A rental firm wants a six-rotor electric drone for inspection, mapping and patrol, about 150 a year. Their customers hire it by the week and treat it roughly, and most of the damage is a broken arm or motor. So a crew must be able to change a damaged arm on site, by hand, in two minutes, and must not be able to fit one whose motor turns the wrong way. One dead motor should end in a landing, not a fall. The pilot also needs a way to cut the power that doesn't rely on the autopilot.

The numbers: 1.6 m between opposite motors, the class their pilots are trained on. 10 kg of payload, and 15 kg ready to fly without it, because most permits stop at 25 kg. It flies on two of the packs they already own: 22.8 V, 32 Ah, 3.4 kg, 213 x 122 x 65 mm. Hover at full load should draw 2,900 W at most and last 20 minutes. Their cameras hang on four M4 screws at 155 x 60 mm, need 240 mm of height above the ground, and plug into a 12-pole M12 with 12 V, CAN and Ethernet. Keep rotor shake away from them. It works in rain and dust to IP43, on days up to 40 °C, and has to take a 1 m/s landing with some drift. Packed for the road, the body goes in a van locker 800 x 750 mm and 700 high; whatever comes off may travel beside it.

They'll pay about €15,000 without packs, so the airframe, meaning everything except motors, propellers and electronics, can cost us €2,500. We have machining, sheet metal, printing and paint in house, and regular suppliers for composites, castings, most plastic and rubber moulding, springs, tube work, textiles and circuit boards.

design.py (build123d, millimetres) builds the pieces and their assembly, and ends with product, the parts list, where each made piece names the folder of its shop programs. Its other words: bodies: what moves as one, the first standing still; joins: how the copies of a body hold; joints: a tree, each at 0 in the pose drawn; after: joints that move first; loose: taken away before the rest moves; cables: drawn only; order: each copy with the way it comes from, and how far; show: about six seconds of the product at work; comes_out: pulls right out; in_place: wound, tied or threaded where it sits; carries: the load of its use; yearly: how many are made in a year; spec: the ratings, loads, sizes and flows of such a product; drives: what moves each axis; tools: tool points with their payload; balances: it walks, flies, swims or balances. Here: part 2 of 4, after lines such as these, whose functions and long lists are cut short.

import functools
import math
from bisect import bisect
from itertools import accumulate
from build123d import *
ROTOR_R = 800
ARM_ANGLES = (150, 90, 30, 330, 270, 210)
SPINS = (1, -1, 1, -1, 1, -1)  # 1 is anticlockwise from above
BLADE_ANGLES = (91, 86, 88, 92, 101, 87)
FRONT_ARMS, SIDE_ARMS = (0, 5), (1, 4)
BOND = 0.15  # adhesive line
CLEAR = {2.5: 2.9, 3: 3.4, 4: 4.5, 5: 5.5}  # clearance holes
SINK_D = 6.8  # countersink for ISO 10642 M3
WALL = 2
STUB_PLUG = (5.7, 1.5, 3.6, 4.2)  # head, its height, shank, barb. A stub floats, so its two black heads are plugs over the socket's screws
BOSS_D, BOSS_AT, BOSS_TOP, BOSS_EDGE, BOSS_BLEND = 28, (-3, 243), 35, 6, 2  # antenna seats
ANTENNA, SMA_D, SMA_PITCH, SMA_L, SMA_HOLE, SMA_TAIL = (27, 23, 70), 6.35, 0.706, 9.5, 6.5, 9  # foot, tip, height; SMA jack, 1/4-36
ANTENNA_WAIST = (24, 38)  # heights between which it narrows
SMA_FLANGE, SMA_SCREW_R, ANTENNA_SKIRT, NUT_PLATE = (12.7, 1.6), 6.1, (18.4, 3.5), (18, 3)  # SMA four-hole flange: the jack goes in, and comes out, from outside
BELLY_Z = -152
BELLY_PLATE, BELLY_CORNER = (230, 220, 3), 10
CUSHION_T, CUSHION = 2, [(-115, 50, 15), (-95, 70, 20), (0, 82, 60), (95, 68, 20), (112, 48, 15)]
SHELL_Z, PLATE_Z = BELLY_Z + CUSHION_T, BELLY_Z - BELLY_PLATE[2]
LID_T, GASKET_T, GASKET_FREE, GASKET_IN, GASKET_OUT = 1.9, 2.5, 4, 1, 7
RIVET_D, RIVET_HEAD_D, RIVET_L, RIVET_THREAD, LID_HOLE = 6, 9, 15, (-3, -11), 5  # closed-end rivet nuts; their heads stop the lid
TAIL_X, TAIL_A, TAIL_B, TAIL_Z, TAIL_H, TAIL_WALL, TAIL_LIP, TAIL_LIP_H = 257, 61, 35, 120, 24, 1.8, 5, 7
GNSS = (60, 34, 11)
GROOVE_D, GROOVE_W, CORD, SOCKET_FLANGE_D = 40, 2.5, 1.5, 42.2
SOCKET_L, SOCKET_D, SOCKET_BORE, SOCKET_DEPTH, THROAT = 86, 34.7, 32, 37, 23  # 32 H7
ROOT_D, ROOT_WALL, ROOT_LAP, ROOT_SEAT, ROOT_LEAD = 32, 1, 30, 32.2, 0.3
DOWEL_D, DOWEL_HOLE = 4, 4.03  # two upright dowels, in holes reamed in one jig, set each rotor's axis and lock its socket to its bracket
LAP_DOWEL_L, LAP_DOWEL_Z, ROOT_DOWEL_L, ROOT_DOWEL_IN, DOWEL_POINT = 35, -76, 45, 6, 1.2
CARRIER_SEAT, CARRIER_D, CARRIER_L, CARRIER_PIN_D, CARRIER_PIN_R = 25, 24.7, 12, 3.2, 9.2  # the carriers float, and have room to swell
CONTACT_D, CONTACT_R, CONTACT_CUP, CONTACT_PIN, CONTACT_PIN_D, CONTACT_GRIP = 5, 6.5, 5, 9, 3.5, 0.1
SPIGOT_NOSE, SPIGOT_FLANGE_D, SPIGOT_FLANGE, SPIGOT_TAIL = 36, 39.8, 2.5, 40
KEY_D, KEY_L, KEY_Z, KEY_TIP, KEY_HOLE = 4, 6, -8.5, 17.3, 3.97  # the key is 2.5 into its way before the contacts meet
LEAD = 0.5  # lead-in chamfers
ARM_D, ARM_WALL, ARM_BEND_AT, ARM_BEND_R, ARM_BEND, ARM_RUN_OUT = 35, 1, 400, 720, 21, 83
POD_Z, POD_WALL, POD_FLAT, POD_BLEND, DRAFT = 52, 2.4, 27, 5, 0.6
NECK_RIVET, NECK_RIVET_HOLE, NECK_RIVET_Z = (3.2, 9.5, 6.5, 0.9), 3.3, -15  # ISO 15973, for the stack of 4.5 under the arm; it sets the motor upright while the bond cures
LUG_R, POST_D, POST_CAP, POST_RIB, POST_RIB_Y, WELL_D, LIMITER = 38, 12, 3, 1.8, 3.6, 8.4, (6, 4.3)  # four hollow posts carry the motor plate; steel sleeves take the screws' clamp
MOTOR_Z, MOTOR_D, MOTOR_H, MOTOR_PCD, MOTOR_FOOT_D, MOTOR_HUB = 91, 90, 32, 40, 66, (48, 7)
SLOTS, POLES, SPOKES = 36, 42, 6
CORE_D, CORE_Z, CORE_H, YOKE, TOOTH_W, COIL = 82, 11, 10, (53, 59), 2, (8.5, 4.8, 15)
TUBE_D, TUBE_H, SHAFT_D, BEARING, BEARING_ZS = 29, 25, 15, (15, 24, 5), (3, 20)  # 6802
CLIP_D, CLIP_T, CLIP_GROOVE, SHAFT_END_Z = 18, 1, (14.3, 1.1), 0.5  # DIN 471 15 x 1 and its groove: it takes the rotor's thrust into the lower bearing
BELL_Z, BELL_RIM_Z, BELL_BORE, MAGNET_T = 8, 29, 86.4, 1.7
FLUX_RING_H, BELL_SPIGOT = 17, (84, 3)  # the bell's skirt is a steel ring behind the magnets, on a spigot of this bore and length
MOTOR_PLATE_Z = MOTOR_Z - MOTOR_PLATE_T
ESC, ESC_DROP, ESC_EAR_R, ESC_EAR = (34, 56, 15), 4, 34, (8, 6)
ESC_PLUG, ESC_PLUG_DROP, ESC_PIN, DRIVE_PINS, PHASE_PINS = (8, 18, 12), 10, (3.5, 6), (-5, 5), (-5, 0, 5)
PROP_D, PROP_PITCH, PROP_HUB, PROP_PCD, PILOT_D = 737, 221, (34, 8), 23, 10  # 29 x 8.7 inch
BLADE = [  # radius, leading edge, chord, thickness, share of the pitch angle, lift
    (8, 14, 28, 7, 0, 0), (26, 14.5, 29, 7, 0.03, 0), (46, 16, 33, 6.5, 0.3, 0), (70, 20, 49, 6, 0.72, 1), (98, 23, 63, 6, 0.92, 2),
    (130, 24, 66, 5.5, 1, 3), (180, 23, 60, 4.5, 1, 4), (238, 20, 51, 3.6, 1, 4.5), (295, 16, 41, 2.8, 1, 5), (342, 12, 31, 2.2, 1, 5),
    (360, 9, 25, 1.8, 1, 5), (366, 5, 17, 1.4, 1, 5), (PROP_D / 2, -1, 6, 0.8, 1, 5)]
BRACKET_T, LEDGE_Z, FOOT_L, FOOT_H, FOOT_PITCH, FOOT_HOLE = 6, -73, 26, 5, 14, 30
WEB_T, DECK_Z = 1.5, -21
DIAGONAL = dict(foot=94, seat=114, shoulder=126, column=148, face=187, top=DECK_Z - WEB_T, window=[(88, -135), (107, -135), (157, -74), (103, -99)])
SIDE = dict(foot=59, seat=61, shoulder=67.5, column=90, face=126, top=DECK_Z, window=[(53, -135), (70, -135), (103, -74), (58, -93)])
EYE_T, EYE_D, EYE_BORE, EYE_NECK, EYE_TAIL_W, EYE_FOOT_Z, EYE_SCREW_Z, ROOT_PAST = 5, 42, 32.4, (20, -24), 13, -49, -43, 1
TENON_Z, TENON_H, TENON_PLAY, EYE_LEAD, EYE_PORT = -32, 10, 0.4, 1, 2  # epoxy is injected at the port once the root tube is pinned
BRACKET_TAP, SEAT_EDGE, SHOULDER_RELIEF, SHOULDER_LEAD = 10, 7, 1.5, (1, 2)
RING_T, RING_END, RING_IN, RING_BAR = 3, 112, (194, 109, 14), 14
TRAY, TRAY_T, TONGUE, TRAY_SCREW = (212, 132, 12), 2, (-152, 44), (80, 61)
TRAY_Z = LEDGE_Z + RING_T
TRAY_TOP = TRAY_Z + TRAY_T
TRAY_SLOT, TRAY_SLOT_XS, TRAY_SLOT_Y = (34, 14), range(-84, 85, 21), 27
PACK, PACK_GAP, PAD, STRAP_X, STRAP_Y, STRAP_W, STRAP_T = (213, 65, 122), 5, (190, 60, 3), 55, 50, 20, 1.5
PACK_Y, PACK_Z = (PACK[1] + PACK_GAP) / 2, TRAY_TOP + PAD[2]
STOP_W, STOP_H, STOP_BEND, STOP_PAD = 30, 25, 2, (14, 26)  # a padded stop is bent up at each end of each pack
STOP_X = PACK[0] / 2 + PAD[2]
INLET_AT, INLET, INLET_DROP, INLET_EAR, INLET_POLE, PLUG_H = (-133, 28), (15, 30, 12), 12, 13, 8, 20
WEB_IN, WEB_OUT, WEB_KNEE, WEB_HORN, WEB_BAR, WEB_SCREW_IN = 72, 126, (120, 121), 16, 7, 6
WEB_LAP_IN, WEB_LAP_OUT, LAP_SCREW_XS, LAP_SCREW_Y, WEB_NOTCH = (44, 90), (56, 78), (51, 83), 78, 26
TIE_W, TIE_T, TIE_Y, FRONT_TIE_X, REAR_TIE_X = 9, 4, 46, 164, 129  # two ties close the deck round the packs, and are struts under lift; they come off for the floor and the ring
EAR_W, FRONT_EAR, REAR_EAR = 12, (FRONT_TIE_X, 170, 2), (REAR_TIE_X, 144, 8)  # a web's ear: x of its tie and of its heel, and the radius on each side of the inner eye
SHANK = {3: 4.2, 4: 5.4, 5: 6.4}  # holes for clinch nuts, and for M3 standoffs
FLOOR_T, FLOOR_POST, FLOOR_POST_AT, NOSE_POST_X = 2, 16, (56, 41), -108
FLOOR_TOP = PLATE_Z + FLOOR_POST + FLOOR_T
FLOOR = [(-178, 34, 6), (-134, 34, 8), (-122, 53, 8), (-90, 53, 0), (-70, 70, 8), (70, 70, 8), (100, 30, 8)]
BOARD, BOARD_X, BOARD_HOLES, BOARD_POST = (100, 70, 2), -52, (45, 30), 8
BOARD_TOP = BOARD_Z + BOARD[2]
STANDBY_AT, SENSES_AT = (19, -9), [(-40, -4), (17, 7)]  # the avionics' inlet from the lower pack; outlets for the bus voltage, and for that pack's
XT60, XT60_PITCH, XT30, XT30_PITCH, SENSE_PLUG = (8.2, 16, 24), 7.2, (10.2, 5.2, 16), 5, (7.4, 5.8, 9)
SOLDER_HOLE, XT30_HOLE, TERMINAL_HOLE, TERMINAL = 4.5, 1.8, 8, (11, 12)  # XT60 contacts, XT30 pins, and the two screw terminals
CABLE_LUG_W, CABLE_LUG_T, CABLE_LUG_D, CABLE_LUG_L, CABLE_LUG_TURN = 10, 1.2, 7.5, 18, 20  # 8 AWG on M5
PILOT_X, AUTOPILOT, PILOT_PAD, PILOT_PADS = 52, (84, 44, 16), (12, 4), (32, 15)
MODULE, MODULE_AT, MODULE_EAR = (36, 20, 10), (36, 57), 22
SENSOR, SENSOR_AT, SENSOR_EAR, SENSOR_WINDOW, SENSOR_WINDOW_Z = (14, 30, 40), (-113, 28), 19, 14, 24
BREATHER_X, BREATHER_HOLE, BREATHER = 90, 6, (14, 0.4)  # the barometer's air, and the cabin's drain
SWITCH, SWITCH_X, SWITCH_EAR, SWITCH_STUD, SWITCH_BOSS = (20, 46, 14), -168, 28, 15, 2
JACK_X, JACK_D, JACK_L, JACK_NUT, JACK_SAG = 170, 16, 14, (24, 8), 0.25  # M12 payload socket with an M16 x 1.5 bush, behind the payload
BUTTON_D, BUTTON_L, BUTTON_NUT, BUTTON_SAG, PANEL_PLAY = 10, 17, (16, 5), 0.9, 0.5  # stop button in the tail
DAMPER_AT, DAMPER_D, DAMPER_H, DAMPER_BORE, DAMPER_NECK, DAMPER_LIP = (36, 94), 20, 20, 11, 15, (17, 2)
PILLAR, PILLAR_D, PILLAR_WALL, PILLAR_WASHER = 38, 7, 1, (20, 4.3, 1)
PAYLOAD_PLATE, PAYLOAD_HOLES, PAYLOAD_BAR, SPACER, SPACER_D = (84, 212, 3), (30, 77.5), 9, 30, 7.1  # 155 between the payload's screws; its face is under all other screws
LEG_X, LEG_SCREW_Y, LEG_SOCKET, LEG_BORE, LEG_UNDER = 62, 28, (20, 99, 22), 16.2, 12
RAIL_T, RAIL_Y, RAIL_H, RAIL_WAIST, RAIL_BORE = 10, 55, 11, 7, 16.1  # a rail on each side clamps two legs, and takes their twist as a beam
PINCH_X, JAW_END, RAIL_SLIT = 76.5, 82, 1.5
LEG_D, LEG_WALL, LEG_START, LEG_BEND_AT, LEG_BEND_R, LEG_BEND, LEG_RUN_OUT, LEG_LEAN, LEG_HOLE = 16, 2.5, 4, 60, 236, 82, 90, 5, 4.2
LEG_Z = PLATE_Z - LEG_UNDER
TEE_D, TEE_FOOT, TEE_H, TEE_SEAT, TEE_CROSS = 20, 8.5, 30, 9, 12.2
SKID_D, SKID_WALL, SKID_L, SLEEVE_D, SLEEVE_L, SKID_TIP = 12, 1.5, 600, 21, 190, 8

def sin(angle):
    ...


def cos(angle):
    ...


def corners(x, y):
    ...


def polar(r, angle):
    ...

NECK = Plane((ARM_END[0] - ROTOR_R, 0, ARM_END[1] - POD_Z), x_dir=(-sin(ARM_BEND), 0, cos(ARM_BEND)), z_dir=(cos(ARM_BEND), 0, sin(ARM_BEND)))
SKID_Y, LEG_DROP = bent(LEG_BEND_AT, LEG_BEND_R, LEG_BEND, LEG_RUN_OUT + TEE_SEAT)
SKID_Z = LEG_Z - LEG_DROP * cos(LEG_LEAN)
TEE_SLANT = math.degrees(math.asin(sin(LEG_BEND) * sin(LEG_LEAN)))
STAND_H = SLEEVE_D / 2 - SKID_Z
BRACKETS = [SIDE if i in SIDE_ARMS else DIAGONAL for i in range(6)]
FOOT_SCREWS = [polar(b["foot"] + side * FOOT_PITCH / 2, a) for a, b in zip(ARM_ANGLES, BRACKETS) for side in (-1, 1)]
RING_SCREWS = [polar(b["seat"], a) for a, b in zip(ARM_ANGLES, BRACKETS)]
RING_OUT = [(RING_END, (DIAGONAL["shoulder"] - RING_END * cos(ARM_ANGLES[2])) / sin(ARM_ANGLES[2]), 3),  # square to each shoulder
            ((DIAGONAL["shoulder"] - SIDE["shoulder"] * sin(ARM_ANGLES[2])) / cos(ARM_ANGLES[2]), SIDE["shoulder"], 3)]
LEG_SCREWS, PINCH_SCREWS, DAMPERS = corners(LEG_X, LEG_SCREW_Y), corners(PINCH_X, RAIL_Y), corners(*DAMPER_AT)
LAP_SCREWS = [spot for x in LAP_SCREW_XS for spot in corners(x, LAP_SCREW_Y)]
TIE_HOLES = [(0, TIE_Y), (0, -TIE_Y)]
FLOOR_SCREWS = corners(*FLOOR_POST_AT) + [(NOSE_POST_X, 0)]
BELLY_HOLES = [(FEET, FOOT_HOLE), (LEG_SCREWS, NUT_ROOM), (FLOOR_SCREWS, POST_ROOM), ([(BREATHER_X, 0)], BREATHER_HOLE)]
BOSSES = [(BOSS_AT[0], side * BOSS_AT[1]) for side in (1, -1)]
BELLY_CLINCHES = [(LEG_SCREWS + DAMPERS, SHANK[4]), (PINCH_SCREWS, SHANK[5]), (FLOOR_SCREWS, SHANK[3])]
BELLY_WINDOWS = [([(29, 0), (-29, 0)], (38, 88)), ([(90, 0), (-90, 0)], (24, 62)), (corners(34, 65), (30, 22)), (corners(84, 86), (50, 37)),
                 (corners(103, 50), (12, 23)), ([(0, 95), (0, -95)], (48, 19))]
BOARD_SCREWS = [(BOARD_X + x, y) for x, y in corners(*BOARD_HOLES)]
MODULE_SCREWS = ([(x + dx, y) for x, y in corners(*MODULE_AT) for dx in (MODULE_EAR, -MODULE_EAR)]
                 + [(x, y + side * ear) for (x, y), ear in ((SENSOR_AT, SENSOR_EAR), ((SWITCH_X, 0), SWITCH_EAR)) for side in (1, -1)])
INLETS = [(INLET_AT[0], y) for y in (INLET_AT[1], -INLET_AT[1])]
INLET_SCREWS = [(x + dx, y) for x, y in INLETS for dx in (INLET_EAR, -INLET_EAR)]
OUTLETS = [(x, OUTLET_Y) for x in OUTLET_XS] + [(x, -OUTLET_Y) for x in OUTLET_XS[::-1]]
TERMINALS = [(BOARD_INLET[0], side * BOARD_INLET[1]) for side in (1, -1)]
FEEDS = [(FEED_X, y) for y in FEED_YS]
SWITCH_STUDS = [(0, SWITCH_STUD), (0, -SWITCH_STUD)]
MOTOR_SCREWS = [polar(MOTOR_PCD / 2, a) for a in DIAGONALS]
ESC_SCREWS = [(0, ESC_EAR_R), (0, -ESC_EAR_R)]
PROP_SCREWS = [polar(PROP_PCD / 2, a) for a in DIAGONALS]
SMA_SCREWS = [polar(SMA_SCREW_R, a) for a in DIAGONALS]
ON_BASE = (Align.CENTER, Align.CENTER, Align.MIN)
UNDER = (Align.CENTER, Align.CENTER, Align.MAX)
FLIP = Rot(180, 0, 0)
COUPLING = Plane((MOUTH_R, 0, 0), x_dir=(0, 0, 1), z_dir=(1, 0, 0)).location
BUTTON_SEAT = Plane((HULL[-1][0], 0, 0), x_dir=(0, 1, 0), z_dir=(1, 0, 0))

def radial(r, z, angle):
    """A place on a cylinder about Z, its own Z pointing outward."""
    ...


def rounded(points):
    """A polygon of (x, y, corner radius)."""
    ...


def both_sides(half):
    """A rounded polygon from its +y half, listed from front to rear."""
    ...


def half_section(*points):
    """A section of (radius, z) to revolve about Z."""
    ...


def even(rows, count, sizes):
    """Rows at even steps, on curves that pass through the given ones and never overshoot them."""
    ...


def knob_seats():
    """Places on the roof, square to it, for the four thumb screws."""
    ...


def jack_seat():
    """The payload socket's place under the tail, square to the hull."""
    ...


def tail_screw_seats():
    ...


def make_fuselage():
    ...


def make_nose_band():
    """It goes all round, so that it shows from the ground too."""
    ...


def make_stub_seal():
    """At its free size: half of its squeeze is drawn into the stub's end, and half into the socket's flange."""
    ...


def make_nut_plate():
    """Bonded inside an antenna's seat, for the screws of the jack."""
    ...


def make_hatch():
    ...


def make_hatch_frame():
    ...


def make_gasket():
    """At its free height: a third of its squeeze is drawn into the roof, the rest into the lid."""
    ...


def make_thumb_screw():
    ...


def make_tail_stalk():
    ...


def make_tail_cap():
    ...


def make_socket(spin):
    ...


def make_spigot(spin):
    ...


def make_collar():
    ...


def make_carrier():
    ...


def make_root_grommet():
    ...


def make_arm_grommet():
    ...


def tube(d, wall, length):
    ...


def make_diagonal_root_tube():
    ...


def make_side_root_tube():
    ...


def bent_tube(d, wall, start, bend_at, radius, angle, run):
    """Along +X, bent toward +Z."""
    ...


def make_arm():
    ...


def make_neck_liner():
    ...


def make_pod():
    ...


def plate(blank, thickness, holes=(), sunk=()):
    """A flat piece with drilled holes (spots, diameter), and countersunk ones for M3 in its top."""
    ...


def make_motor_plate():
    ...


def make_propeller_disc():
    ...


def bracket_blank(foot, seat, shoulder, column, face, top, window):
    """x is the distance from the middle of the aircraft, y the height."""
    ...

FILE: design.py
def bracket_taps(b):
    """Mouth and inward direction of each M3 hole in a bracket's edges."""
    middle = BRACKET_T / 2
    return ([((b["foot"] + side * FOOT_PITCH / 2, BELLY_Z, middle), (0, 1, 0)) for side in (-1, 1)] + [((b["seat"], LEDGE_Z, middle), (0, -1, 0))]
            + [((b["column"], EYE_SCREW_Z, middle), (1, 0, 0)), ((b["face"], EYE_SCREW_Z, middle), (-1, 0, 0))]
            + [((b["face"] - WEB_SCREW_IN, b["top"], middle), (0, -1, 0))])


def bracket_dowel(b):
    """Mouth, direction and depth of the reamed hole in its top."""
    return (b["column"] + ROOT_DOWEL_IN, b["top"], BRACKET_T / 2), (0, -1, 0), b["top"] + ROOT_DOWEL_L - ROOT_D / 2 + 1


def wall_bracket(b):
    blank, (mouth, inward, depth) = bracket_blank(**b), bracket_dowel(b)
    with BuildPart() as part:
        extrude(blank, amount=BRACKET_T, dir=(0, 0, 1))
        with Locations([Plane(at, z_dir=way) for at, way in bracket_taps(b)]):
            Cylinder(1.5, BRACKET_TAP, align=ON_BASE, mode=Mode.SUBTRACT)
            Cylinder(1.25, BRACKET_TAP + 2, align=ON_BASE, mode=Mode.SUBTRACT)
        with Locations(Plane(mouth, z_dir=inward)):
            Cylinder(DOWEL_HOLE / 2, depth, align=ON_BASE, mode=Mode.SUBTRACT)
            with Locations((0, 0, depth)):
                Cone(DOWEL_HOLE / 2, 0, DOWEL_POINT, align=ON_BASE, mode=Mode.SUBTRACT)
    return part.part


def make_diagonal_bracket():
    return wall_bracket(DIAGONAL)


def make_side_bracket():
    return wall_bracket(SIDE)


def eye_blank():
    wide, low = EYE_NECK
    side = [(wide / 2, 0, 0), (wide / 2, low, 0), (EYE_TAIL_W / 2, EYE_FOOT_Z, 3)]
    tail = rounded([(-x, z, r) for x, z, r in side] + side[::-1])
    with BuildSketch() as sketch:
        Circle(EYE_D / 2)
        add(tail)
        fillet(sketch.vertices().filter_by_position(Axis.Y, -EYE_D / 2, -1), 1.5)
        Circle(EYE_BORE / 2, mode=Mode.SUBTRACT)
        with Locations((0, TENON_Z)):
            Rectangle(BRACKET_T + TENON_PLAY, TENON_H + TENON_PLAY, mode=Mode.SUBTRACT)
    return sketch.sketch


def make_eye():
    """Its chamfer faces outward, and leads the root tube in."""
    with BuildPart() as part:
        add(plate(eye_blank(), EYE_T, [([(0, EYE_SCREW_Z)], CLEAR[3])]))
        chamfer(part.edges().filter_by(GeomType.CIRCLE).filter_by(lambda edge: abs(2 * edge.radius - EYE_BORE) < 0.01).sort_by(Axis.Z)[-1], EYE_LEAD)
        with Locations(radial(EYE_D / 2, EYE_T / 2, 90)):
            Hole(EYE_PORT / 2, EYE_D / 4)
    return part.part


def on_arm(angle, r, across):
    """A spot in plan, from its distance along an arm and to the arm's left."""
    return r * cos(angle) - across * sin(angle), r * sin(angle) + across * cos(angle)


def web_blank(b, angle, outline, panels):
    """Notched for the two eyes; each panel is a window, less its bars."""
    windows = [offset(rounded([(x, y, 0) for x, y in panel]), -WEB_BAR / 2, kind=Kind.INTERSECTION) for panel in panels]
    windows = [fillet(window.vertices(), 2.5) for window in windows]
    shape, notch = rounded(outline), 2 * EYE_T
    with BuildSketch() as sketch:
        add(shape)
        add(windows, mode=Mode.SUBTRACT)
        with Locations(Rot(0, 0, angle)):
            with Locations((b["column"] + BOND - notch / 2, 0), (b["face"] - BOND + notch / 2, 0)):
                Rectangle(notch, EYE_NECK[0] + 2 * BOND, mode=Mode.SUBTRACT)
            for r, d in ((b["column"] + ROOT_DOWEL_IN, CLEAR[4]), (b["face"] - WEB_SCREW_IN, CLEAR[3])):
                with Locations((r, 0)):
                    Circle(d / 2, mode=Mode.SUBTRACT)
    return sketch.sketch


def lap_panel():
    """The window that two webs share where they lap."""
    return [(LAP_SCREW_XS[0], LAP_SCREW_Y + 2), (LAP_SCREW_XS[1], LAP_SCREW_Y + 2), (sum(WEB_LAP_OUT) / 2, WEB_OUT)]


def corner_web_blank(tie_x, heel, root):
    """As for the rear right corner; a flat web serves the other side turned over. Its ear, at tie_x, takes a cross tie."""
    angle, inner, outer, ear = ARM_ANGLES[2], DIAGONAL["column"] - EYE_T, DIAGONAL["face"] + EYE_T, EAR_W / 2
    horns = [(*on_arm(angle, r, side * WEB_HORN), radius) for r, side, radius in ((inner, 1, root), (inner, -1, root), (outer, -1, 2), (outer, 1, 2))]
    lug = [(tie_x - ear, TIE_Y + ear, 4), (tie_x - ear, TIE_Y - ear, 4), (heel, TIE_Y - ear, 4)]
    outline = [(WEB_LAP_IN[0], WEB_IN, 2), (WEB_LAP_IN[1], WEB_IN, 10), *horns[:2], *lug, *horns[2:], (*WEB_KNEE, 30), (WEB_LAP_OUT[0], WEB_OUT, 2)]
    return web_blank(DIAGONAL, angle, outline, [lap_panel()])


def corner_web_nuts(tie_x):
    return [(x, LAP_SCREW_Y) for x in LAP_SCREW_XS] + [(tie_x, TIE_Y)]


def corner_web(tie_x, heel, root):
    return plate(corner_web_blank(tie_x, heel, root), WEB_T, [(corner_web_nuts(tie_x), SHANK[3])])


def make_front_web():
    return corner_web(*FRONT_EAR)


def make_rear_web():
    return corner_web(*REAR_EAR)


def tie_blank():
    with BuildSketch() as sketch:
        SlotCenterToCenter(2 * TIE_Y, TIE_W, rotation=90)
    return sketch.sketch


def make_deck_tie():
    return plate(tie_blank(), TIE_T, [(TIE_HOLES, CLEAR[3])])


def side_web_blank():
    """The arm's leads and the antenna's pass down through the notch in its inner edge."""
    inner, outer = SIDE["column"] - EYE_T, SIDE["face"] + EYE_T
    half = [(WEB_HORN + 2, inner, 3), (WEB_NOTCH + 6, WEB_IN, 3), (WEB_LAP_IN[1], WEB_IN, 2), (WEB_LAP_OUT[1], WEB_OUT - 2, 2), (WEB_HORN, outer, 2)]
    panels = [lap_panel(), [(WEB_HORN - 6, WEB_OUT - 4), (WEB_LAP_IN[0] + 2, LAP_SCREW_Y + 2), (WEB_LAP_OUT[0] + 2, WEB_OUT - 5)]]
    blank = web_blank(SIDE, ARM_ANGLES[1], half + [(-x, y, r) for x, y, r in half[::-1]], panels + [[(-x, y) for x, y in panel[::-1]] for panel in panels])
    with BuildSketch() as sketch:
        add(blank)
        with Locations([(x, y) for x, y in LAP_SCREWS if y > 0]):
            Circle(CLEAR[3] / 2, mode=Mode.SUBTRACT)
    return sketch.sketch


def make_side_web():
    return plate(side_web_blank(), WEB_T)


def ring_blank():
    """The battery sockets drop into the notches of its tongue, leads and lugs first."""
    outline = both_sides([(*TONGUE, 4), (-RING_OUT[0][0], TONGUE[1], 3)] + [(-x, y, r) for x, y, r in RING_OUT] + RING_OUT[::-1])
    long, wide, corner = RING_IN
    with BuildSketch() as sketch:
        add(outline)
        with GridLocations((long + RING_BAR) / 2, 0, 2, 1):
            RectangleRounded((long - RING_BAR) / 2, wide, corner, mode=Mode.SUBTRACT)
        with Locations([(x, y + math.copysign(INLET[1] / 2, y)) for x, y in INLETS]):
            RectangleRounded(INLET[0] + 0.6, 2 * INLET[1] + 0.6, 2, mode=Mode.SUBTRACT)
    return sketch.sketch


def make_support_ring():
    return plate(ring_blank(), RING_T, [(corners(*TRAY_SCREW) + INLET_SCREWS, 3)], RING_SCREWS)


def tray_blank(reach):
    """Its four stops lie flat, out to reach. The straps pass through the tray alone, and come out with it."""
    with BuildSketch() as sketch:
        RectangleRounded(*TRAY)
        with Locations((0, PACK_Y), (0, -PACK_Y)):
            Rectangle(2 * reach, STOP_W)
        with Locations([(x, y) for x in TRAY_SLOT_XS for y in (TRAY_SLOT_Y, -TRAY_SLOT_Y)]):
            SlotOverall(*TRAY_SLOT, rotation=90, mode=Mode.SUBTRACT)
        with Locations([(x, y) for x in (STRAP_X, -STRAP_X) for y in (0, STRAP_Y + PACK_GAP / 2, -STRAP_Y - PACK_GAP / 2)]):
            SlotCenterToCenter(STRAP_W + 1, PACK_GAP, mode=Mode.SUBTRACT)
    return sketch.sketch


def make_tray():
    start, top = STOP_X - STOP_BEND, TRAY_T + STOP_H
    blank = tray_blank(start)
    section = rounded([(start, 0, 0), (STOP_X + TRAY_T, 0, STOP_BEND + TRAY_T - 1e-3), (STOP_X + TRAY_T, top, 0), (STOP_X, top, 0),
                       (STOP_X, TRAY_T, STOP_BEND - 1e-3), (start, TRAY_T, 0)])
    with BuildPart() as part:
        extrude(blank, amount=TRAY_T, dir=(0, 0, 1))
        with BuildSketch(Plane.XZ.offset(PACK_Y), Plane.XZ.offset(-PACK_Y)):
            add(section)
            mirror(about=Plane.YZ)
        extrude(amount=STOP_W / 2, both=True)
        with Locations([(x, y, TRAY_T) for x, y in corners(*TRAY_SCREW)]):
            CounterSinkHole(CLEAR[3] / 2, SINK_D / 2, counter_sink_angle=90)
    return part.part


def pad_blank():
    """Notched on its outer side for the straps and the tray's screws."""
    with BuildSketch() as sketch:
        RectangleRounded(*PAD[:2], 6)
        with Locations([(side * (STRAP_X + PAD[0] / 4 - STRAP_W / 2 - 2), STRAP_Y - PACK_Y + PAD[1] / 2 - 1) for side in (1, -1)]):
            RectangleRounded(PAD[0] / 2, PAD[1], 3, mode=Mode.SUBTRACT)
    return sketch.sketch


def make_battery_pad():
    return plate(pad_blank(), PAD[2])


def stop_pad_blank():
    with BuildSketch() as sketch:
        RectangleRounded(*STOP_PAD, 2)
    return sketch.sketch


def make_stop_pad():
    return plate(stop_pad_blank(), PAD[2])


def floor_blank():
    outline = both_sides(FLOOR)
    with BuildSketch() as sketch:
        add(outline)
        for angle, b in zip(ARM_ANGLES, BRACKETS):
            toe = b["foot"] - FOOT_L / 2 + 1
            SlotCenterPoint(polar(toe + 40, angle), polar(toe, angle), BRACKET_T + 2, mode=Mode.SUBTRACT)
        with Locations((SWITCH_X + 29, 0), *[(BOARD_X + 27 * k, 0) for k in (-1, 0, 1, 2)], (PILOT_X - 14, 0), (PILOT_X + 14, 0)):
            RectangleRounded(22, 46, 6, mode=Mode.SUBTRACT)
        with Locations(corners(*MODULE_AT)[1:3]):  # it stays whole under the radio and the payload regulator, to take their heat
            RectangleRounded(MODULE[0] - 6, MODULE[1] - 6, 5, mode=Mode.SUBTRACT)
        with Locations(FLOOR_SCREWS):
            Circle(CLEAR[3] / 2, mode=Mode.SUBTRACT)
    return sketch.sketch


def make_avionics_floor():
    return plate(floor_blank(), FLOOR_T, [(BOARD_SCREWS + MODULE_SCREWS, SHANK[3])])


def make_distribution_board():
    with BuildPart() as part:
        with BuildSketch():
            RectangleRounded(*BOARD[:2], 3)
            with Locations(corners(*BOARD_HOLES)):
                Circle(1.6, mode=Mode.SUBTRACT)
            with Locations([(x, y + side * XT60_PITCH / 2) for x, y in OUTLETS for side in (1, -1)]):
                Circle(SOLDER_HOLE / 2, mode=Mode.SUBTRACT)
            with Locations(TERMINALS):
                Circle(TERMINAL_HOLE / 2, mode=Mode.SUBTRACT)
            with Locations([(x + side * XT30_PITCH / 2, y) for x, y in FEEDS + [STANDBY_AT] for side in (1, -1)]):
                Circle(XT30_HOLE / 2, mode=Mode.SUBTRACT)
        extrude(amount=BOARD[2])
    return part.part


# ---------------------------------------------------------------- belly and landing gear

def belly_blank():
    with BuildSketch() as sketch:
        RectangleRounded(*BELLY_PLATE[:2], BELLY_CORNER)
        for spots, size in BELLY_WINDOWS:
            with Locations(spots):
                RectangleRounded(*size, min(7, size[0] / 2 - 1), mode=Mode.SUBTRACT)
    return sketch.sketch


def make_belly_plate():
    return plate(belly_blank(), BELLY_PLATE[2], BELLY_CLINCHES, FOOT_SCREWS)


def cushion_blank():
    """Bonded to shell and belly plate, it seals each hole in the belly and gives as the nylon moves."""
    outline = both_sides(CUSHION)
    with BuildSketch() as sketch:
        add(outline)
        for spots, d in BELLY_HOLES[:-1] + [([(BREATHER_X, 0)], BREATHER[0] + 4)]:
            with Locations(spots):
                Circle(d / 2, mode=Mode.SUBTRACT)
    return sketch.sketch


def make_belly_cushion():
    return plate(cushion_blank(), CUSHION_T)


def payload_blank():
    with BuildSketch() as sketch:
        RectangleRounded(PAYLOAD_PLATE[0], 2 * DAMPER_AT[1], BELLY_CORNER)
        with Locations((0, DAMPER_AT[1]), (0, -DAMPER_AT[1])):
            SlotCenterToCenter(2 * DAMPER_AT[0], PAYLOAD_PLATE[1] - 2 * DAMPER_AT[1])
        fillet(sketch.vertices().filter_by_position(Axis.Y, 2 - DAMPER_AT[1], DAMPER_AT[1] - 2).filter_by(lambda v: abs(abs(v.X) - PAYLOAD_PLATE[0] / 2) < 0.01), 5)
        RectangleRounded(PAYLOAD_PLATE[0] - 2 * PAYLOAD_BAR, 2 * PAYLOAD_HOLES[1] - 2 * PAYLOAD_BAR, 14, mode=Mode.SUBTRACT)
        with Locations([(0, side * (PAYLOAD_PLATE[1] / 2 + PAYLOAD_HOLES[1] - PAYLOAD_BAR) / 2) for side in (1, -1)]):
            RectangleRounded(44, 24, 8, mode=Mode.SUBTRACT)
        with Locations(DAMPERS):
            Circle(DAMPER_NECK / 2, mode=Mode.SUBTRACT)
    return sketch.sketch


def make_payload_plate():
    return plate(payload_blank(), PAYLOAD_PLATE[2], [(corners(*PAYLOAD_HOLES), SPACER_D)])


def make_payload_pillar():
    return tube(PILLAR_D, PILLAR_WALL, PILLAR)


def make_leg_socket():
    with BuildPart() as part:
        with Locations((0, 0, LEG_UNDER)):
            Box(*LEG_SOCKET, align=UNDER)
        with Locations([Plane((0, y / 2, 0), z_dir=(0, y, 0)) for y in (LEG_SOCKET[1], -LEG_SOCKET[1])]):
            CounterSinkHole(LEG_BORE / 2, LEG_BORE / 2 + LEAD, counter_sink_angle=90)
        with Locations((0, LEG_SCREW_Y), (0, -LEG_SCREW_Y)):
            Hole(CLEAR[4] / 2)
    return part.part


def rail_blank():
    """x runs along the aircraft; y is the height over the legs' axes."""
    half = [(JAW_END, LEG_UNDER, 0), (JAW_END, -LEG_UNDER, 2), (LEG_X - LEG_D / 2, -LEG_UNDER, 10), (LEG_X - LEG_D, LEG_UNDER - RAIL_H, 8)]
    return rounded([(-x, y, r) for x, y, r in half] + [(0, LEG_UNDER - RAIL_WAIST, 100)] + half[::-1])


def make_leg_rail():
    blank = rail_blank()
    with BuildPart() as part:
        extrude(blank, amount=RAIL_T, dir=(0, 0, 1))
        with Locations((LEG_X, 0, RAIL_T), (-LEG_X, 0, RAIL_T)):
            Hole(RAIL_BORE / 2)
        with Locations([Plane((x, 0, RAIL_T / 2), z_dir=(0, 1, 0)) for x in (PINCH_X, -PINCH_X)]):
            Hole(CLEAR[5] / 2, 2 * LEG_UNDER)
        with Locations([(side * (LEG_X + JAW_END) / 2, 0) for side in (1, -1)]):
            Box(JAW_END - LEG_X, RAIL_SLIT, RAIL_T, align=ON_BASE, mode=Mode.SUBTRACT)
    return part.part


def make_leg():
    """Rear right and front left. The hole is turned against the bow, so that its screw sets the leg's lean."""
    with BuildPart() as part:
        add(bent_tube(LEG_D, LEG_WALL, LEG_START, LEG_BEND_AT, LEG_BEND_R, LEG_BEND, LEG_RUN_OUT))
        with Locations((LEG_SCREW_Y, 0)):
            Cylinder(LEG_HOLE / 2, 2 * LEG_D, rotation=(LEG_LEAN, 0, 0), mode=Mode.SUBTRACT)
    return part.part


def make_mirrored_leg():
    return mirror(make_leg(), Plane.XZ)


def make_tee():
    r = TEE_D / 2
    with BuildPart() as part:
        revolve(half_section((0, -TEE_FOOT), (r - LEAD, -TEE_FOOT), (r, LEAD - TEE_FOOT), (r, TEE_H - LEAD), (r - LEAD, TEE_H), (LEG_BORE / 2 + LEAD, TEE_H),
                             (LEG_BORE / 2, TEE_H - LEAD), (LEG_BORE / 2, TEE_SEAT), (0, TEE_SEAT)), Axis.Z)
        with Locations(Plane((0, 0, 0), z_dir=(cos(TEE_SLANT), 0, -sin(TEE_SLANT)))):
            Cylinder(TEE_CROSS / 2, 2 * TEE_D, mode=Mode.SUBTRACT)
        with Locations(radial(0, 0, 90)):
            Cylinder(2, TEE_D, align=ON_BASE, mode=Mode.SUBTRACT)
    return part.part


def make_skid():
    return tube(SKID_D, SKID_WALL, SKID_L)


def make_sleeve():
    return tube(SLEEVE_D, (SLEEVE_D - SKID_D) / 2, SLEEVE_L)

# ---------------------------------------------------------------- bought: motor, propeller, controller

def make_motor_base():
    hub_d, hub_h = MOTOR_HUB
    with BuildPart() as part:
        revolve(half_section((BEARING[1] / 2, 0), (MOTOR_FOOT_D / 2, 0), (MOTOR_FOOT_D / 2, 3), (hub_d / 2, 3), (hub_d / 2, hub_h), (TUBE_D / 2, hub_h),
                             (TUBE_D / 2, TUBE_H), (BEARING[1] / 2, TUBE_H), (BEARING[1] / 2, BEARING_ZS[1]), (11, BEARING_ZS[1]),
                             (11, BEARING_ZS[0] + BEARING[2]), (BEARING[1] / 2, BEARING_ZS[0] + BEARING[2])), Axis.Z)
        with Locations(MOTOR_SCREWS):
            Cylinder(2, hub_h, align=ON_BASE, mode=Mode.SUBTRACT)
    return part.part


def make_motor_stator():
    with BuildPart() as part:
        with BuildSketch(Plane.XY.offset(CORE_Z)):
            Circle(YOKE[1] / 2)
            Circle(YOKE[0] / 2, mode=Mode.SUBTRACT)
            with PolarLocations(YOKE[0] / 4, SPOKES):
                Rectangle(YOKE[0] / 2 + 2, 5)
            Circle(TUBE_D / 2 + 3)
            Circle(TUBE_D / 2, mode=Mode.SUBTRACT)
            with PolarLocations((YOKE[1] + CORE_D) / 4 - 0.5, SLOTS):
                Rectangle((CORE_D - YOKE[1]) / 2, TOOTH_W)
            with PolarLocations(CORE_D / 2 - 0.7, SLOTS):
                Rectangle(1.2, 5.4)
        extrude(amount=CORE_H)
    return part.part


def make_motor_winding():
    r, foot = YOKE[1] / 2 + 0.7 + COIL[0] / 2, CORE_Z + (CORE_H - COIL[2]) / 2
    with BuildPart() as coil:
        with BuildSketch(Plane.YZ):
            SlotOverall(COIL[2], COIL[1], rotation=90)
            Rectangle(TOOTH_W, CORE_H, mode=Mode.SUBTRACT)
        extrude(amount=COIL[0] / 2, both=True)
    with BuildPart() as part:
        add(tube(YOKE[1] + 4, 3, 1.5).moved(Pos(0, 0, foot - 0.5)))
        with Locations((0, 0, CORE_Z + CORE_H / 2)), PolarLocations(r, SLOTS):
            add(coil.part)
    return part.part


def make_motor_bell():
    r, hub, shaft, web = MOTOR_D / 2, PROP_HUB[0] / 2 - 1, SHAFT_D / 2, TUBE_H + 1
    (groove_d, groove_w), flank, (bore, lap), seat = CLIP_GROOVE, BEARING_ZS[0] - CLIP_T, BELL_SPIGOT, BELL_Z + FLUX_RING_H
    groove = [(shaft, flank), (groove_d / 2, flank), (groove_d / 2, flank + groove_w), (shaft, flank + groove_w)]
    spigot = [(bore / 2, web), (bore / 2, seat - lap), (BELL_BORE / 2, seat - lap), (BELL_BORE / 2, seat), (r, seat)]
    with BuildPart() as part:
        revolve(half_section((3, SHAFT_END_Z), (shaft, SHAFT_END_Z), *groove, (shaft, TUBE_H), (shaft + 1.3, TUBE_H),
                             (shaft + 1.3, web), (hub, web), (hub + 2, web + 2), *spigot, (r, BELL_RIM_Z - 1),
                             (r - 1, BELL_RIM_Z), (hub + 1, MOTOR_H - 1), (hub, MOTOR_H), (PILOT_D / 2, MOTOR_H), (PILOT_D / 2, MOTOR_H + 6), (3, MOTOR_H + 6)), Axis.Z)
        with BuildSketch(Plane.XY.offset(web - 1)) as windows:
            Circle(r - 3.5)
            Circle(hub + 3, mode=Mode.SUBTRACT)
            with PolarLocations(r / 2, SPOKES):
                Rectangle(r, 7, mode=Mode.SUBTRACT)
            fillet(windows.vertices(), 2.5)
        extrude(amount=8, mode=Mode.SUBTRACT)
        with Locations([(x, y, web) for x, y in PROP_SCREWS]):
            Cylinder(1.5, MOTOR_H - web, align=ON_BASE, mode=Mode.SUBTRACT)
    return part.part


def make_motor_flux_ring():
    return tube(MOTOR_D, (MOTOR_D - BELL_BORE) / 2, FLUX_RING_H)


def make_motor_magnets():
    with BuildPart() as part:
        add(tube(BELL_BORE, MAGNET_T, CORE_H + 2).moved(Pos(0, 0, CORE_Z - 1)))
        with Locations((0, 0, CORE_Z - 1)), PolarLocations(BELL_BORE / 2, POLES):
            Box(4 * MAGNET_T, 1.2, CORE_H + 1, align=ON_BASE, mode=Mode.SUBTRACT)
    return part.part


def make_propeller(spin):
    sections = []
    for r, lead, chord, thick, share, lift in even(BLADE, 26, 3):
        slope = share * math.degrees(math.atan(PROP_PITCH / (2 * math.pi * r)))
        foil = [(lead - chord * (1 - cos(a)) / 2, thick * sin(a) * (0.5 + 0.2 * share * cos(a) + 0.35 * share * sin(a))) for a in range(0, 361, 30)]
        points = [(r, spin * (u * cos(slope) - v * sin(slope)), PROP_HUB[1] / 2 + lift + u * sin(slope) + v * cos(slope)) for u, v in foil]
        sections.append(Wire([Edge.make_spline(side, parameters=list(range(7))) for side in (points[:7], points[6:])]))
    blade = Solid.make_loft(sections)
    with BuildPart() as part:
        Cylinder(PROP_HUB[0] / 2, PROP_HUB[1], align=ON_BASE, rotation=(0, 0, 90))
        with PolarLocations(0, 2):
            add(blade)
        Hole(PILOT_D / 2 + 0.025, 2 * PROP_HUB[1])
        with Locations(PROP_SCREWS):
            Hole(1.6, 2 * PROP_HUB[1])
    return part.part


def make_speed_controller():
    with BuildPart() as part:
        with BuildSketch(Plane.XY.offset(-ESC_DROP)):
            RectangleRounded(*ESC[:2], 3)
        extrude(amount=-ESC[2])
        with Locations((0, 0, -ESC_DROP - ESC[2])), GridLocations(4, 1, 7, 1):
            Box(2, ESC[1], 3, align=ON_BASE, mode=Mode.SUBTRACT)
        with BuildSketch(Plane.XY.offset(-ESC_DROP)):
            SlotCenterToCenter(2 * ESC_EAR_R, ESC_EAR[0], rotation=90)
        extrude(amount=ESC_DROP - ESC_EAR[1])
        with Locations(ESC_SCREWS):
            Cylinder(ESC_EAR[0] / 2, ESC_DROP, align=UNDER)
            Hole(CLEAR[3] / 2, ESC[2])
        with Locations([esc_port(side) * Pos(0, y) for side, pins in ((-1, DRIVE_PINS), (1, PHASE_PINS)) for y in pins]):
            Cylinder(ESC_PIN[0] / 2, ESC_PIN[1] + 1, align=UNDER, mode=Mode.SUBTRACT)
    return part.part


def esc_port(side):
    """The controller's face toward the arm (-1) or away from it (1)."""
    return radial(ESC[0] / 2, -ESC_PLUG_DROP, 90 - 90 * side)


def esc_plug(pins):
    with BuildPart() as part:
        add(block(ESC_PLUG, 2))
        with Locations([(0, y) for y in pins]):
            Cylinder(ESC_PIN[0] / 2 + 0.01, ESC_PIN[1], align=UNDER)
    return part.part


# ---------------------------------------------------------------- bought: electrics

def block(size, radius):
    with BuildPart() as part:
        with BuildSketch():
            RectangleRounded(*size[:2], radius)
        extrude(amount=size[2])
        chamfer(part.edges().group_by(Axis.Z)[-1], min(radius / 2, 1.5))
    return part.part


def eared(size, radius, ear, along):
    """A case with two screw ears, 2 thick, at its foot."""
    with BuildPart() as part:
        add(block(size, radius))
        with BuildSketch():
            SlotCenterToCenter(2 * ear, 8, rotation=along)
            with PolarLocations(ear, 2, along):
                Circle(CLEAR[3] / 2, mode=Mode.SUBTRACT)
        extrude(amount=2)
    return part.part


def outlet(size, radius, pins, hole):
    """A mated connector pair that stands on the board; pins is their pitch in x and y."""
    with BuildPart() as part:
        add(block(size, radius))
        with Locations([(side * pins[0] / 2, side * pins[1] / 2) for side in (1, -1)]):
            Cylinder(hole / 2 - 0.15, BOARD[2] + 1.5, align=UNDER)
    return part.part


def make_current_sensor():
    with BuildPart() as part:
        add(eared(SENSOR, 2, SENSOR_EAR, 90))
        with Locations(radial(0, SENSOR_WINDOW_Z, 0)):
            Hole(SENSOR_WINDOW / 2, SENSOR[0])
    return part.part


def make_main_switch():
    with BuildPart() as part:
        add(eared(SWITCH, 3, SWITCH_EAR, 90))
        with Locations([(x, y, SWITCH[2]) for x, y in SWITCH_STUDS]):
            Cylinder(TERMINAL[0] / 2, SWITCH_BOSS, align=ON_BASE)
        with Locations([(x, y, SWITCH[2] + SWITCH_BOSS) for x, y in SWITCH_STUDS]):
            Hole(2.5, 10)
    return part.part


def make_board_terminal():
    (d, high), peg = TERMINAL, TERMINAL_HOLE / 2 - 0.15
    return turned((0, -BOARD[2] - 1), (peg, -BOARD[2] - 1), (peg, 0), (d / 2, 0), (d / 2, high), (2.5, high), (2.5, high - 10), (0, high - 10))


def make_cable_lug():
    barrel = CABLE_LUG_W / 2 + 2
    with BuildPart() as part:
        with BuildSketch():
            Circle(CABLE_LUG_W / 2)
            Rectangle(barrel + 2, CABLE_LUG_D, align=(Align.MIN, Align.CENTER))
            Circle(2.65, mode=Mode.SUBTRACT)
        extrude(amount=CABLE_LUG_T)
        with Locations(radial(barrel, CABLE_LUG_D / 2 + 0.2, 0)):
            Cylinder(CABLE_LUG_D / 2, CABLE_LUG_L - barrel, align=ON_BASE)
    return part.part


def make_antenna():
    (foot, tip, high), (skirt_d, skirt), top = ANTENNA, ANTENNA_SKIRT, SMA_L + 0.5
    with BuildPart() as part:
        revolve(half_section((skirt_d / 2, 0), (foot / 2, 0), *zip((foot / 2, tip / 2), ANTENNA_WAIST), (tip / 2, high), (0, high), (0, top), (SMA_D / 2, top), (SMA_D / 2, skirt), (skirt_d / 2, skirt)), Axis.Z)
        fillet(part.edges().sort_by(Axis.Z)[-1], 4)
    return part.part


def make_antenna_jack():
    wide, thick = SMA_FLANGE
    with BuildPart() as part:
        revolve(half_section((0, -SMA_TAIL), (2, -SMA_TAIL), (2, 0), (SMA_D / 2, 0), (SMA_D / 2, SMA_L), (2.3, SMA_L), (2.3, SMA_L - 2), (0, SMA_L - 2)), Axis.Z)
        with BuildSketch():
            RectangleRounded(wide, wide, 1.5)
            with Locations(SMA_SCREWS):
                Circle(1.3, mode=Mode.SUBTRACT)
        extrude(amount=thick)
    return part.part


def make_flight_controller():
    with BuildPart() as part:
        add(block(AUTOPILOT, 4))
        with Locations((0, 0, AUTOPILOT[2] - 2)):
            add(block((26, 26, 10), 3))
        with Locations((0, 0, AUTOPILOT[2])), GridLocations(52, 13, 2, 3):
            Box(18, 5, 1, align=ON_BASE)
    return part.part


def make_battery_socket():
    with BuildPart() as part:
        add(eared(INLET, 2, INLET_EAR, 0))
        with BuildSketch():
            RectangleRounded(*INLET[:2], 2)
        extrude(amount=-INLET_DROP)
        with Locations((0, INLET_POLE, INLET[2]), (0, -INLET_POLE, INLET[2])):
            Hole(4, 10)
    return part.part


def make_battery_plug():
    with BuildPart() as part:
        add(block((*INLET[:2], PLUG_H), 2))
        with Locations((0, INLET_POLE), (0, -INLET_POLE)):
            Cylinder(4.01, 9, align=UNDER)
    return part.part


def make_battery():
    with BuildPart() as part:
        Box(*PACK, align=ON_BASE)
        fillet(part.edges().filter_by(Axis.Y), 6)
    return part.part


def make_strap():
    """Round a pack and the tray's strip under it; y counts from the middle of the tray, z from its underside."""
    near, far, step, top = PACK_GAP / 2, PACK_GAP / 2 + PACK[1], TRAY_T + STRAP_T, PACK_Z + PACK[2] - TRAY_Z
    with BuildPart() as part:
        with BuildSketch(Plane.YZ):
            held = Polygon((near, 0), (STRAP_Y, 0), (STRAP_Y, step), (far, step), (far, top), (near, top), align=None)
            offset(amount=STRAP_T)
            add(held, mode=Mode.SUBTRACT)
        extrude(amount=STRAP_W / 2, both=True)
    return part.part


def turned(*points):
    with BuildPart() as part:
        revolve(half_section(*points), Axis.Z)
    return part.part


def make_contact(male):
    r, pin, cup = CONTACT_D / 2, CONTACT_PIN_D / 2, -CARRIER_L - CONTACT_CUP
    nose = [(pin, 0), (pin, CONTACT_PIN - 1), (pin - 0.7, CONTACT_PIN), (0, CONTACT_PIN)] if male else [(pin + 0.3, 0), (pin, -0.5), (pin, -CONTACT_PIN), (0, -CONTACT_PIN)]
    return turned((0, cup), (r - 0.5, cup), (r - 0.5, -CARRIER_L), (r, 0.5 - CARRIER_L), (r, 0), *nose)


def make_stop_button():
    with BuildPart() as part:
        revolve(half_section((0, -13), (4, -13), (4, -10), (BUTTON_D / 2, -10), (BUTTON_D / 2, 0), (6.5, 0), (6.5, 1), (5.5, 2), (3.5, 2), (3.5, 4), (0, 4)), Axis.Z)
        with Locations((0, 2.5, 0), (0, -2.5, 0)):
            Box(1, 0.6, BUTTON_L, align=UNDER)
    return part.part


# ---------------------------------------------------------------- bought: fasteners

def screw(standard, d, length):
    head_d, head_h, key = {"ISO4762": {4: (7, 4, 3), 5: (8.5, 5, 4)}, "ISO7380": {2.5: (4.7, 1.4, 1.5), 3: (5.7, 1.65, 2), 4: (7.6, 2.2, 2.5), 5: (9.5, 2.75, 3)},
                           "ISO10642": {3: (6.72, 0, 2)}, "ISO4026": {3: (3, 0, 1.5), 4: (4, 0, 2)}, "TAPPING": {2.2: (4.2, 1.8, 1.3)}}[standard][d]
    r, head, tip = d / 2, head_d / 2, 0.12 * d
    crown = {"ISO10642": [(r, r - head), (head, 0)], "ISO4026": [(r, 0)]}.get(standard, [(r, 0), (head, 0), (head, head_h)])
    with BuildPart() as part:
        revolve(half_section((0, -length), (r - tip, -length), (r, tip - length), *crown, (0, head_h)), Axis.Z)
        if head_h:
            fillet(part.edges().filter_by(GeomType.CIRCLE).sort_by(Axis.Z)[-1], head_h * (0.1 if standard == "ISO4762" else 0.8))
        with BuildSketch(Plane.XY.offset(head_h)):
            RegularPolygon(key / 2, 6, major_radius=False)
        extrude(amount=-0.4 * d, mode=Mode.SUBTRACT)
    return part.part


def make_nut(d, flats, high):
    with BuildPart() as part:
        with BuildSketch():
            RegularPolygon(flats / 2, 6, major_radius=False)
            Circle(d / 2, mode=Mode.SUBTRACT)
        extrude(amount=high)
    return part.part


def make_clinch_nut(d, outside, high):
    return turned((d / 2, -0.9), (SHANK[d] / 2, -0.9), (SHANK[d] / 2, 0), (outside / 2, 0), (outside / 2, high), (d / 2, high))


def make_o_ring(bore):
    with BuildPart() as part:
        Torus((bore + CORD) / 2, CORD / 2)
    return part.part


def make_blind_rivet():
    """Its shank has swollen to fill the hole. Without the bulge that setting raises behind the wall"""
    (_, length, head_d, head_h), r = NECK_RIVET, NECK_RIVET_HOLE / 2
    return turned((0, -length), (r, -length), (r, 0), (head_d / 2, 0), (head_d / 4, head_h), (0, head_h))


def make_dowel(d, length):
    return turned((0, 0), (d / 2 - 0.4, 0), (d / 2, 0.4), (d / 2, length - 0.4), (d / 2 - 0.4, length), (0, length))


def make_rivet_nut():
    """Without the bulge that setting raises behind the wall"""
    top, (start, end) = GASKET_T - 0.15, RIVET_THREAD
    return turned((2.2, top), (RIVET_HEAD_D / 2, top), (RIVET_HEAD_D / 2, 0.05), (RIVET_D / 2, 0.05), (RIVET_D / 2, -RIVET_L), (0, -RIVET_L),
                  (0, end), (2, end), (2, start), (2.2, start))


def make_damper():
    """Unloaded. Its foot grips the pillar; its neck is buttoned into the payload plate, and stands clear of the pillar."""
    r, neck, bore, (lip_d, lip), top = DAMPER_D / 2, DAMPER_NECK / 2, DAMPER_BORE / 2, DAMPER_LIP, DAMPER_H + PAYLOAD_PLATE[2]
    return turned((bore, lip), (PILLAR_D / 2, lip), (PILLAR_D / 2, 0), (r, 0), (r, DAMPER_H), (neck, DAMPER_H), (neck, top), (lip_d / 2, top), (neck - LEAD, top + lip), (bore, top + lip))


def make_breather():
    return turned((0, 0), (BREATHER[0] / 2, 0), (BREATHER[0] / 2, -BREATHER[1]), (0, -BREATHER[1]))


def make_jack():
    return turned((0, -JACK_L), (JACK_D / 2, -JACK_L), (JACK_D / 2, 0), (10, 0), (10, 3), (7.5, 3), (7.5, 11), (6, 11), (6, 3), (4, 3), (4, 10), (0, 10))


def make_stub_plug():
    (head, high, shank, barb), behind = STUB_PLUG, -WALL - 0.15
    with BuildPart() as part:
        revolve(half_section((0, behind - 1), (shank / 2 - LEAD, behind - 1), (barb / 2, behind), (shank / 2, behind), (shank / 2, 0), (head / 2, 0), (head / 2, high), (0, high)), Axis.Z)
        fillet(part.edges().sort_by(Axis.Z)[-1], 0.8 * high)
    return part.part


def make_skid_plug():
    bore = SKID_D / 2 - SKID_WALL
    return turned((0, -10), (bore - 0.5, -10), (bore + 0.02, -9), (bore + 0.02, 0), (SKID_D / 2, 0), (SKID_D / 2, 2), (SKID_D / 2 - 2, 4), (0, 4))


# ---------------------------------------------------------------- places

AIR = Pos(0, 0, STAND_H)
ARMS = [AIR * Rot(0, 0, angle) for angle in ARM_ANGLES]
MOUTHS = [arm * COUPLING for arm in ARMS]
PODS = [arm * Pos(ROTOR_R, 0, 0) for arm in ARMS]
MOTORS = [pod * Pos(0, 0, MOTOR_Z) for pod in PODS]
BELLS = [motor * Rot(0, 0, angle) for motor, angle in zip(MOTORS, BLADE_ANGLES)]
DIAGONAL_ARMS = [i for i in range(6) if i not in SIDE_ARMS]
REAR_ARMS = [i for i in DIAGONAL_ARMS if i not in FRONT_ARMS]
SENSES = {spin: [i for i in range(6) if SPINS[i] == spin] for spin in (1, -1)}
UPRIGHT = Plane((0, BRACKET_T / 2, 0), x_dir=(1, 0, 0), z_dir=(0, -1, 0)).location
LEGS = [AIR * Plane((x, 0, LEG_Z), x_dir=(0, y, 0), z_dir=(math.copysign(sin(LEG_LEAN), x), 0, -cos(LEG_LEAN))).location for x, y in LEG_SCREWS]
TEE_AXES = [Vector(math.copysign(sin(LEG_BEND) * sin(LEG_LEAN), -x), math.copysign(cos(LEG_BEND), -y), sin(LEG_BEND) * cos(LEG_LEAN)) for x, y in LEG_SCREWS]
TEES = [Plane((leg * Pos(SKID_Y, 0, LEG_DROP)).position, x_dir=Vector(x, 0, 0) - up * (up.X * x), z_dir=up).location
        for leg, up, (x, y) in zip(LEGS, TEE_AXES, LEG_SCREWS)]
EYES = [[arm * Plane.YZ.offset(r).location for r in (b["column"] - EYE_T, b["face"])] for arm, b in zip(ARMS, BRACKETS)]
NECKS = [pod * Pos(0, 0, POD_Z) * NECK.location for pod in PODS]
CORNER_WEBS = {i: AIR * Plane((0, 0, DECK_Z - WEB_T / 2), x_dir=(math.copysign(1, cos(a)), 0, 0), z_dir=(0, 0, cos(a) * sin(a))).offset(-WEB_T / 2).location
               for i, a in enumerate(ARM_ANGLES) if i in DIAGONAL_ARMS}
WEB_NUTS = {i: [(math.copysign(x, cos(ARM_ANGLES[i])), math.copysign(y, sin(ARM_ANGLES[i]))) for x, y in corner_web_nuts(FRONT_TIE_X if i in FRONT_ARMS else REAR_TIE_X)]
            for i in DIAGONAL_ARMS}
RAILS = [AIR * Plane((0, y, LEG_Z), x_dir=(1, 0, 0), z_dir=(0, -1, 0)).offset(-RAIL_T / 2).location for y in (RAIL_Y, -RAIL_Y)]
DRIVE_PORTS, PHASE_PORTS = ([pod * Pos(0, 0, MOTOR_PLATE_Z) * esc_port(side) for pod in PODS] for side in (-1, 1))
SKID_ENDS = [AIR * Plane((x, y, SKID_Z), z_dir=(x, 0, 0)).location for x in (-SKID_L / 2, SKID_L / 2) for y in (SKID_Y, -SKID_Y)]
MODULES = [AIR * Pos(x, y, FLOOR_TOP) for x, y in corners(*MODULE_AT)]
PILOT_Z = FLOOR_TOP + PILOT_PAD[1]
SOCKET_FACE, PLUG_FACE = Pos(0, 0, -SOCKET_DEPTH), Pos(0, 0, -SPIGOT_NOSE)
JACK, BUTTON = AIR * jack_seat().location, AIR * BUTTON_SEAT.location
STOP_PADS = [AIR * Plane((x, y, TRAY_TOP + STOP_H - 1 - STOP_PAD[0] / 2), x_dir=(0, 0, 1), z_dir=(-x, 0, 0)).location for x, y in corners(STOP_X, PACK_Y)]
BOARD_LUGS = [AIR * Pos(BOARD_X + x, y, BOARD_TOP + TERMINAL[1]) * Rot(0, 0, 180 - math.copysign(CABLE_LUG_TURN, y)) for x, y in TERMINALS]
SWITCH_LUGS = [AIR * Pos(SWITCH_X + x, y, FLOOR_TOP + SWITCH[2] + SWITCH_BOSS) for x, y in SWITCH_STUDS]


def at(spots, z, down=False):
    """Places at one height of the airframe; down turns them over."""
    return [AIR * Pos(x, y, z) * (FLIP if down else Location()) for x, y in spots]


if __name__ == "__main__":
    arm, pod, sleeve, collar, liner, blind_rivet = make_arm(), make_pod(), make_sleeve(), make_collar(), make_neck_liner(), make_blind_rivet()
    sockets, spigots = ({spin: make(spin) for spin in SENSES} for make in (make_socket, make_spigot))
    carrier, jack, pin, key_pin = make_carrier(), make_contact(False), make_contact(True), make_dowel(KEY_D, KEY_L)
    socket_seal, arm_seal, stub_seal, stub_plug = make_o_ring(GROOVE_D), make_o_ring(ARM_D), make_stub_seal(), make_stub_plug()
    root_grommet, arm_grommet, limiter = make_root_grommet(), make_arm_grommet(), tube(LIMITER[0] + 0.04, (LIMITER[0] - LIMITER[1]) / 2, POST_CAP)
    diagonal_root, side_root, eye = make_diagonal_root_tube(), make_side_root_tube(), make_eye()
    diagonal_bracket, side_bracket = make_diagonal_bracket(), make_side_bracket()
    front_web, rear_web, side_web, tie = make_front_web(), make_rear_web(), make_side_web(), make_deck_tie()
    lap_dowel, root_dowel = make_dowel(DOWEL_D, LAP_DOWEL_L), make_dowel(DOWEL_D, ROOT_DOWEL_L)
    motor_plate, controller, disc = make_motor_plate(), make_speed_controller(), make_propeller_disc()
    drive_plug, phase_plug, terminal, lug = esc_plug(DRIVE_PINS), esc_plug(PHASE_PINS), make_board_terminal(), make_cable_lug()
    antenna, antenna_jack, nut_plate = make_antenna(), make_antenna_jack(), make_nut_plate()
    base, stator, winding, bell, magnets = make_motor_base(), make_motor_stator(), make_motor_winding(), make_motor_bell(), make_motor_magnets()
    bearing, clip = tube(BEARING[1], (BEARING[1] - BEARING[0]) / 2 - 0.02, BEARING[2]), tube(CLIP_D, (CLIP_D - CLIP_GROOVE[0]) / 2, CLIP_T)
    flux_ring = make_motor_flux_ring()
    propellers = {spin: make_propeller(spin) for spin in (1, -1)}
    leg_socket, leg, mirrored_leg, tee, skid, skid_plug = make_leg_socket(), make_leg(), make_mirrored_leg(), make_tee(), make_skid(), make_skid_plug()
    thumb_screw, rivet_nut, rail = make_thumb_screw(), make_rivet_nut(), make_leg_rail()
    clinch_m3, clinch_m4, clinch_m5 = make_clinch_nut(3, 6.3, 1.5), make_clinch_nut(4, 7.9, 2), make_clinch_nut(5, 8.7, 2)
    damper, washer = make_damper(), tube(PILLAR_WASHER[0], (PILLAR_WASHER[0] - PILLAR_WASHER[1]) / 2, PILLAR_WASHER[2])
    battery, pad, stop_pad, strap, inlet, plug = make_battery(), make_battery_pad(), make_stop_pad(), make_strap(), make_battery_socket(), make_battery_plug()
    module, pilot_pad = eared(MODULE, 2, MODULE_EAR, 0), tube(PILOT_PAD[0], 4, PILOT_PAD[1])
    xt60, xt30, sense_plug = outlet(XT60, 1.5, (0, XT60_PITCH), SOLDER_HOLE), outlet(XT30, 1, (XT30_PITCH, 0), XT30_HOLE), block(SENSE_PLUG, 0.6)
    floor_post, board_post = (tube(SHANK[3], (SHANK[3] - 3) / 2, length) for length in (FLOOR_POST, BOARD_POST))
    pillar, spacer = make_payload_pillar(), tube(SPACER_D, (SPACER_D - 4) / 2, SPACER)
    m3x5, m3x6, m3x8, m3x10, m3x16 = (screw("ISO7380", 3, length) for length in (5, 6, 8, 10, 16))
    flange_screw, m4x8, m4x10, m5x8 = (screw("ISO7380", *size) for size in ((2.5, 8), (4, 8), (4, 10), (5, 8)))
    cap_m4x30, cap_m4x45, cap_m5x30 = (screw("ISO4762", *size) for size in ((4, 30), (4, 45), (5, 30)))
    sunk_m3x6, sunk_m3x10 = (screw("ISO10642", 3, length) for length in (6, 10))
    tapping, grub_m3x5, grub_m3x6, grub_m4 = screw("TAPPING", 2.2, 6.5), screw("ISO4026", 3, 5), screw("ISO4026", 3, 6), screw("ISO4026", 4, 4)
    packs, sides = [(0, PACK_Y), (0, -PACK_Y)], [AIR, AIR * Rot(0, 0, 180)]
    assembly = Compound(children=[
        AIR * make_fuselage(),  # Fuselage-1
        AIR * make_nose_band(),  # Nose band-1
        AIR * make_hatch(),  # Hatch-1
        AIR * make_hatch_frame(),  # Hatch frame-1
        AIR * make_gasket(),  # Hatch gasket-1
        *[AIR * seat.location * rivet_nut for seat in knob_seats()],  # Rivet nut
        *[AIR * seat.offset(GASKET_T + LID_T + 0.03).location * thumb_screw for seat in knob_seats()],  # Thumb screw
        AIR * make_tail_stalk(),  # Tail stalk-1
        AIR * make_tail_cap(),  # Tail cap-1
        *[AIR * seat.location * tapping for seat in tail_screw_seats()],  # Tail screw
        AIR * Pos(TAIL_X, 0, TAIL_Z) * block(GNSS, 6),  # Satellite receiver-1
        *[p * nut_plate for p in at(BOSSES, BOSS_TOP - WALL - BOND - NUT_PLATE[1])],  # Antenna plate
        *[p * antenna_jack for p in at(BOSSES, BOSS_TOP)],  # Antenna jack
        *[p * Pos(*s) * flange_screw for p in at(BOSSES, BOSS_TOP + SMA_FLANGE[1]) for s in SMA_SCREWS],  # Antenna screw
        *[p * antenna for p in at(BOSSES, BOSS_TOP)],  # Antenna
        AIR * Pos(0, 0, BELLY_Z) * make_belly_cushion(),  # Belly cushion-1
        AIR * Pos(0, 0, BELLY_Z) * FLIP * make_belly_plate(),  # Belly plate-1
        *[p * clinch_m4 for p in at(LEG_SCREWS, BELLY_Z)],  # Leg nut
        *[p * floor_post for p in at(FLOOR_SCREWS, PLATE_Z)],  # Floor standoff
        *[p * clinch_m4 for p in at(DAMPERS, BELLY_Z)],  # Payload nut
        *[p * clinch_m5 for p in at(PINCH_SCREWS, BELLY_Z)],  # Rail nut
        *[ARMS[i] * UPRIGHT * diagonal_bracket for i in DIAGONAL_ARMS],  # Diagonal bracket
        *[ARMS[i] * UPRIGHT * side_bracket for i in SIDE_ARMS],  # Side bracket
        *[p * eye for pair in EYES for p in pair],  # Bracket eye
        *[p * Pos(0, EYE_SCREW_Z) * side * m3x10 for pair in EYES for p, side in zip(pair, (FLIP, Pos(0, 0, EYE_T)))],  # Eye screw
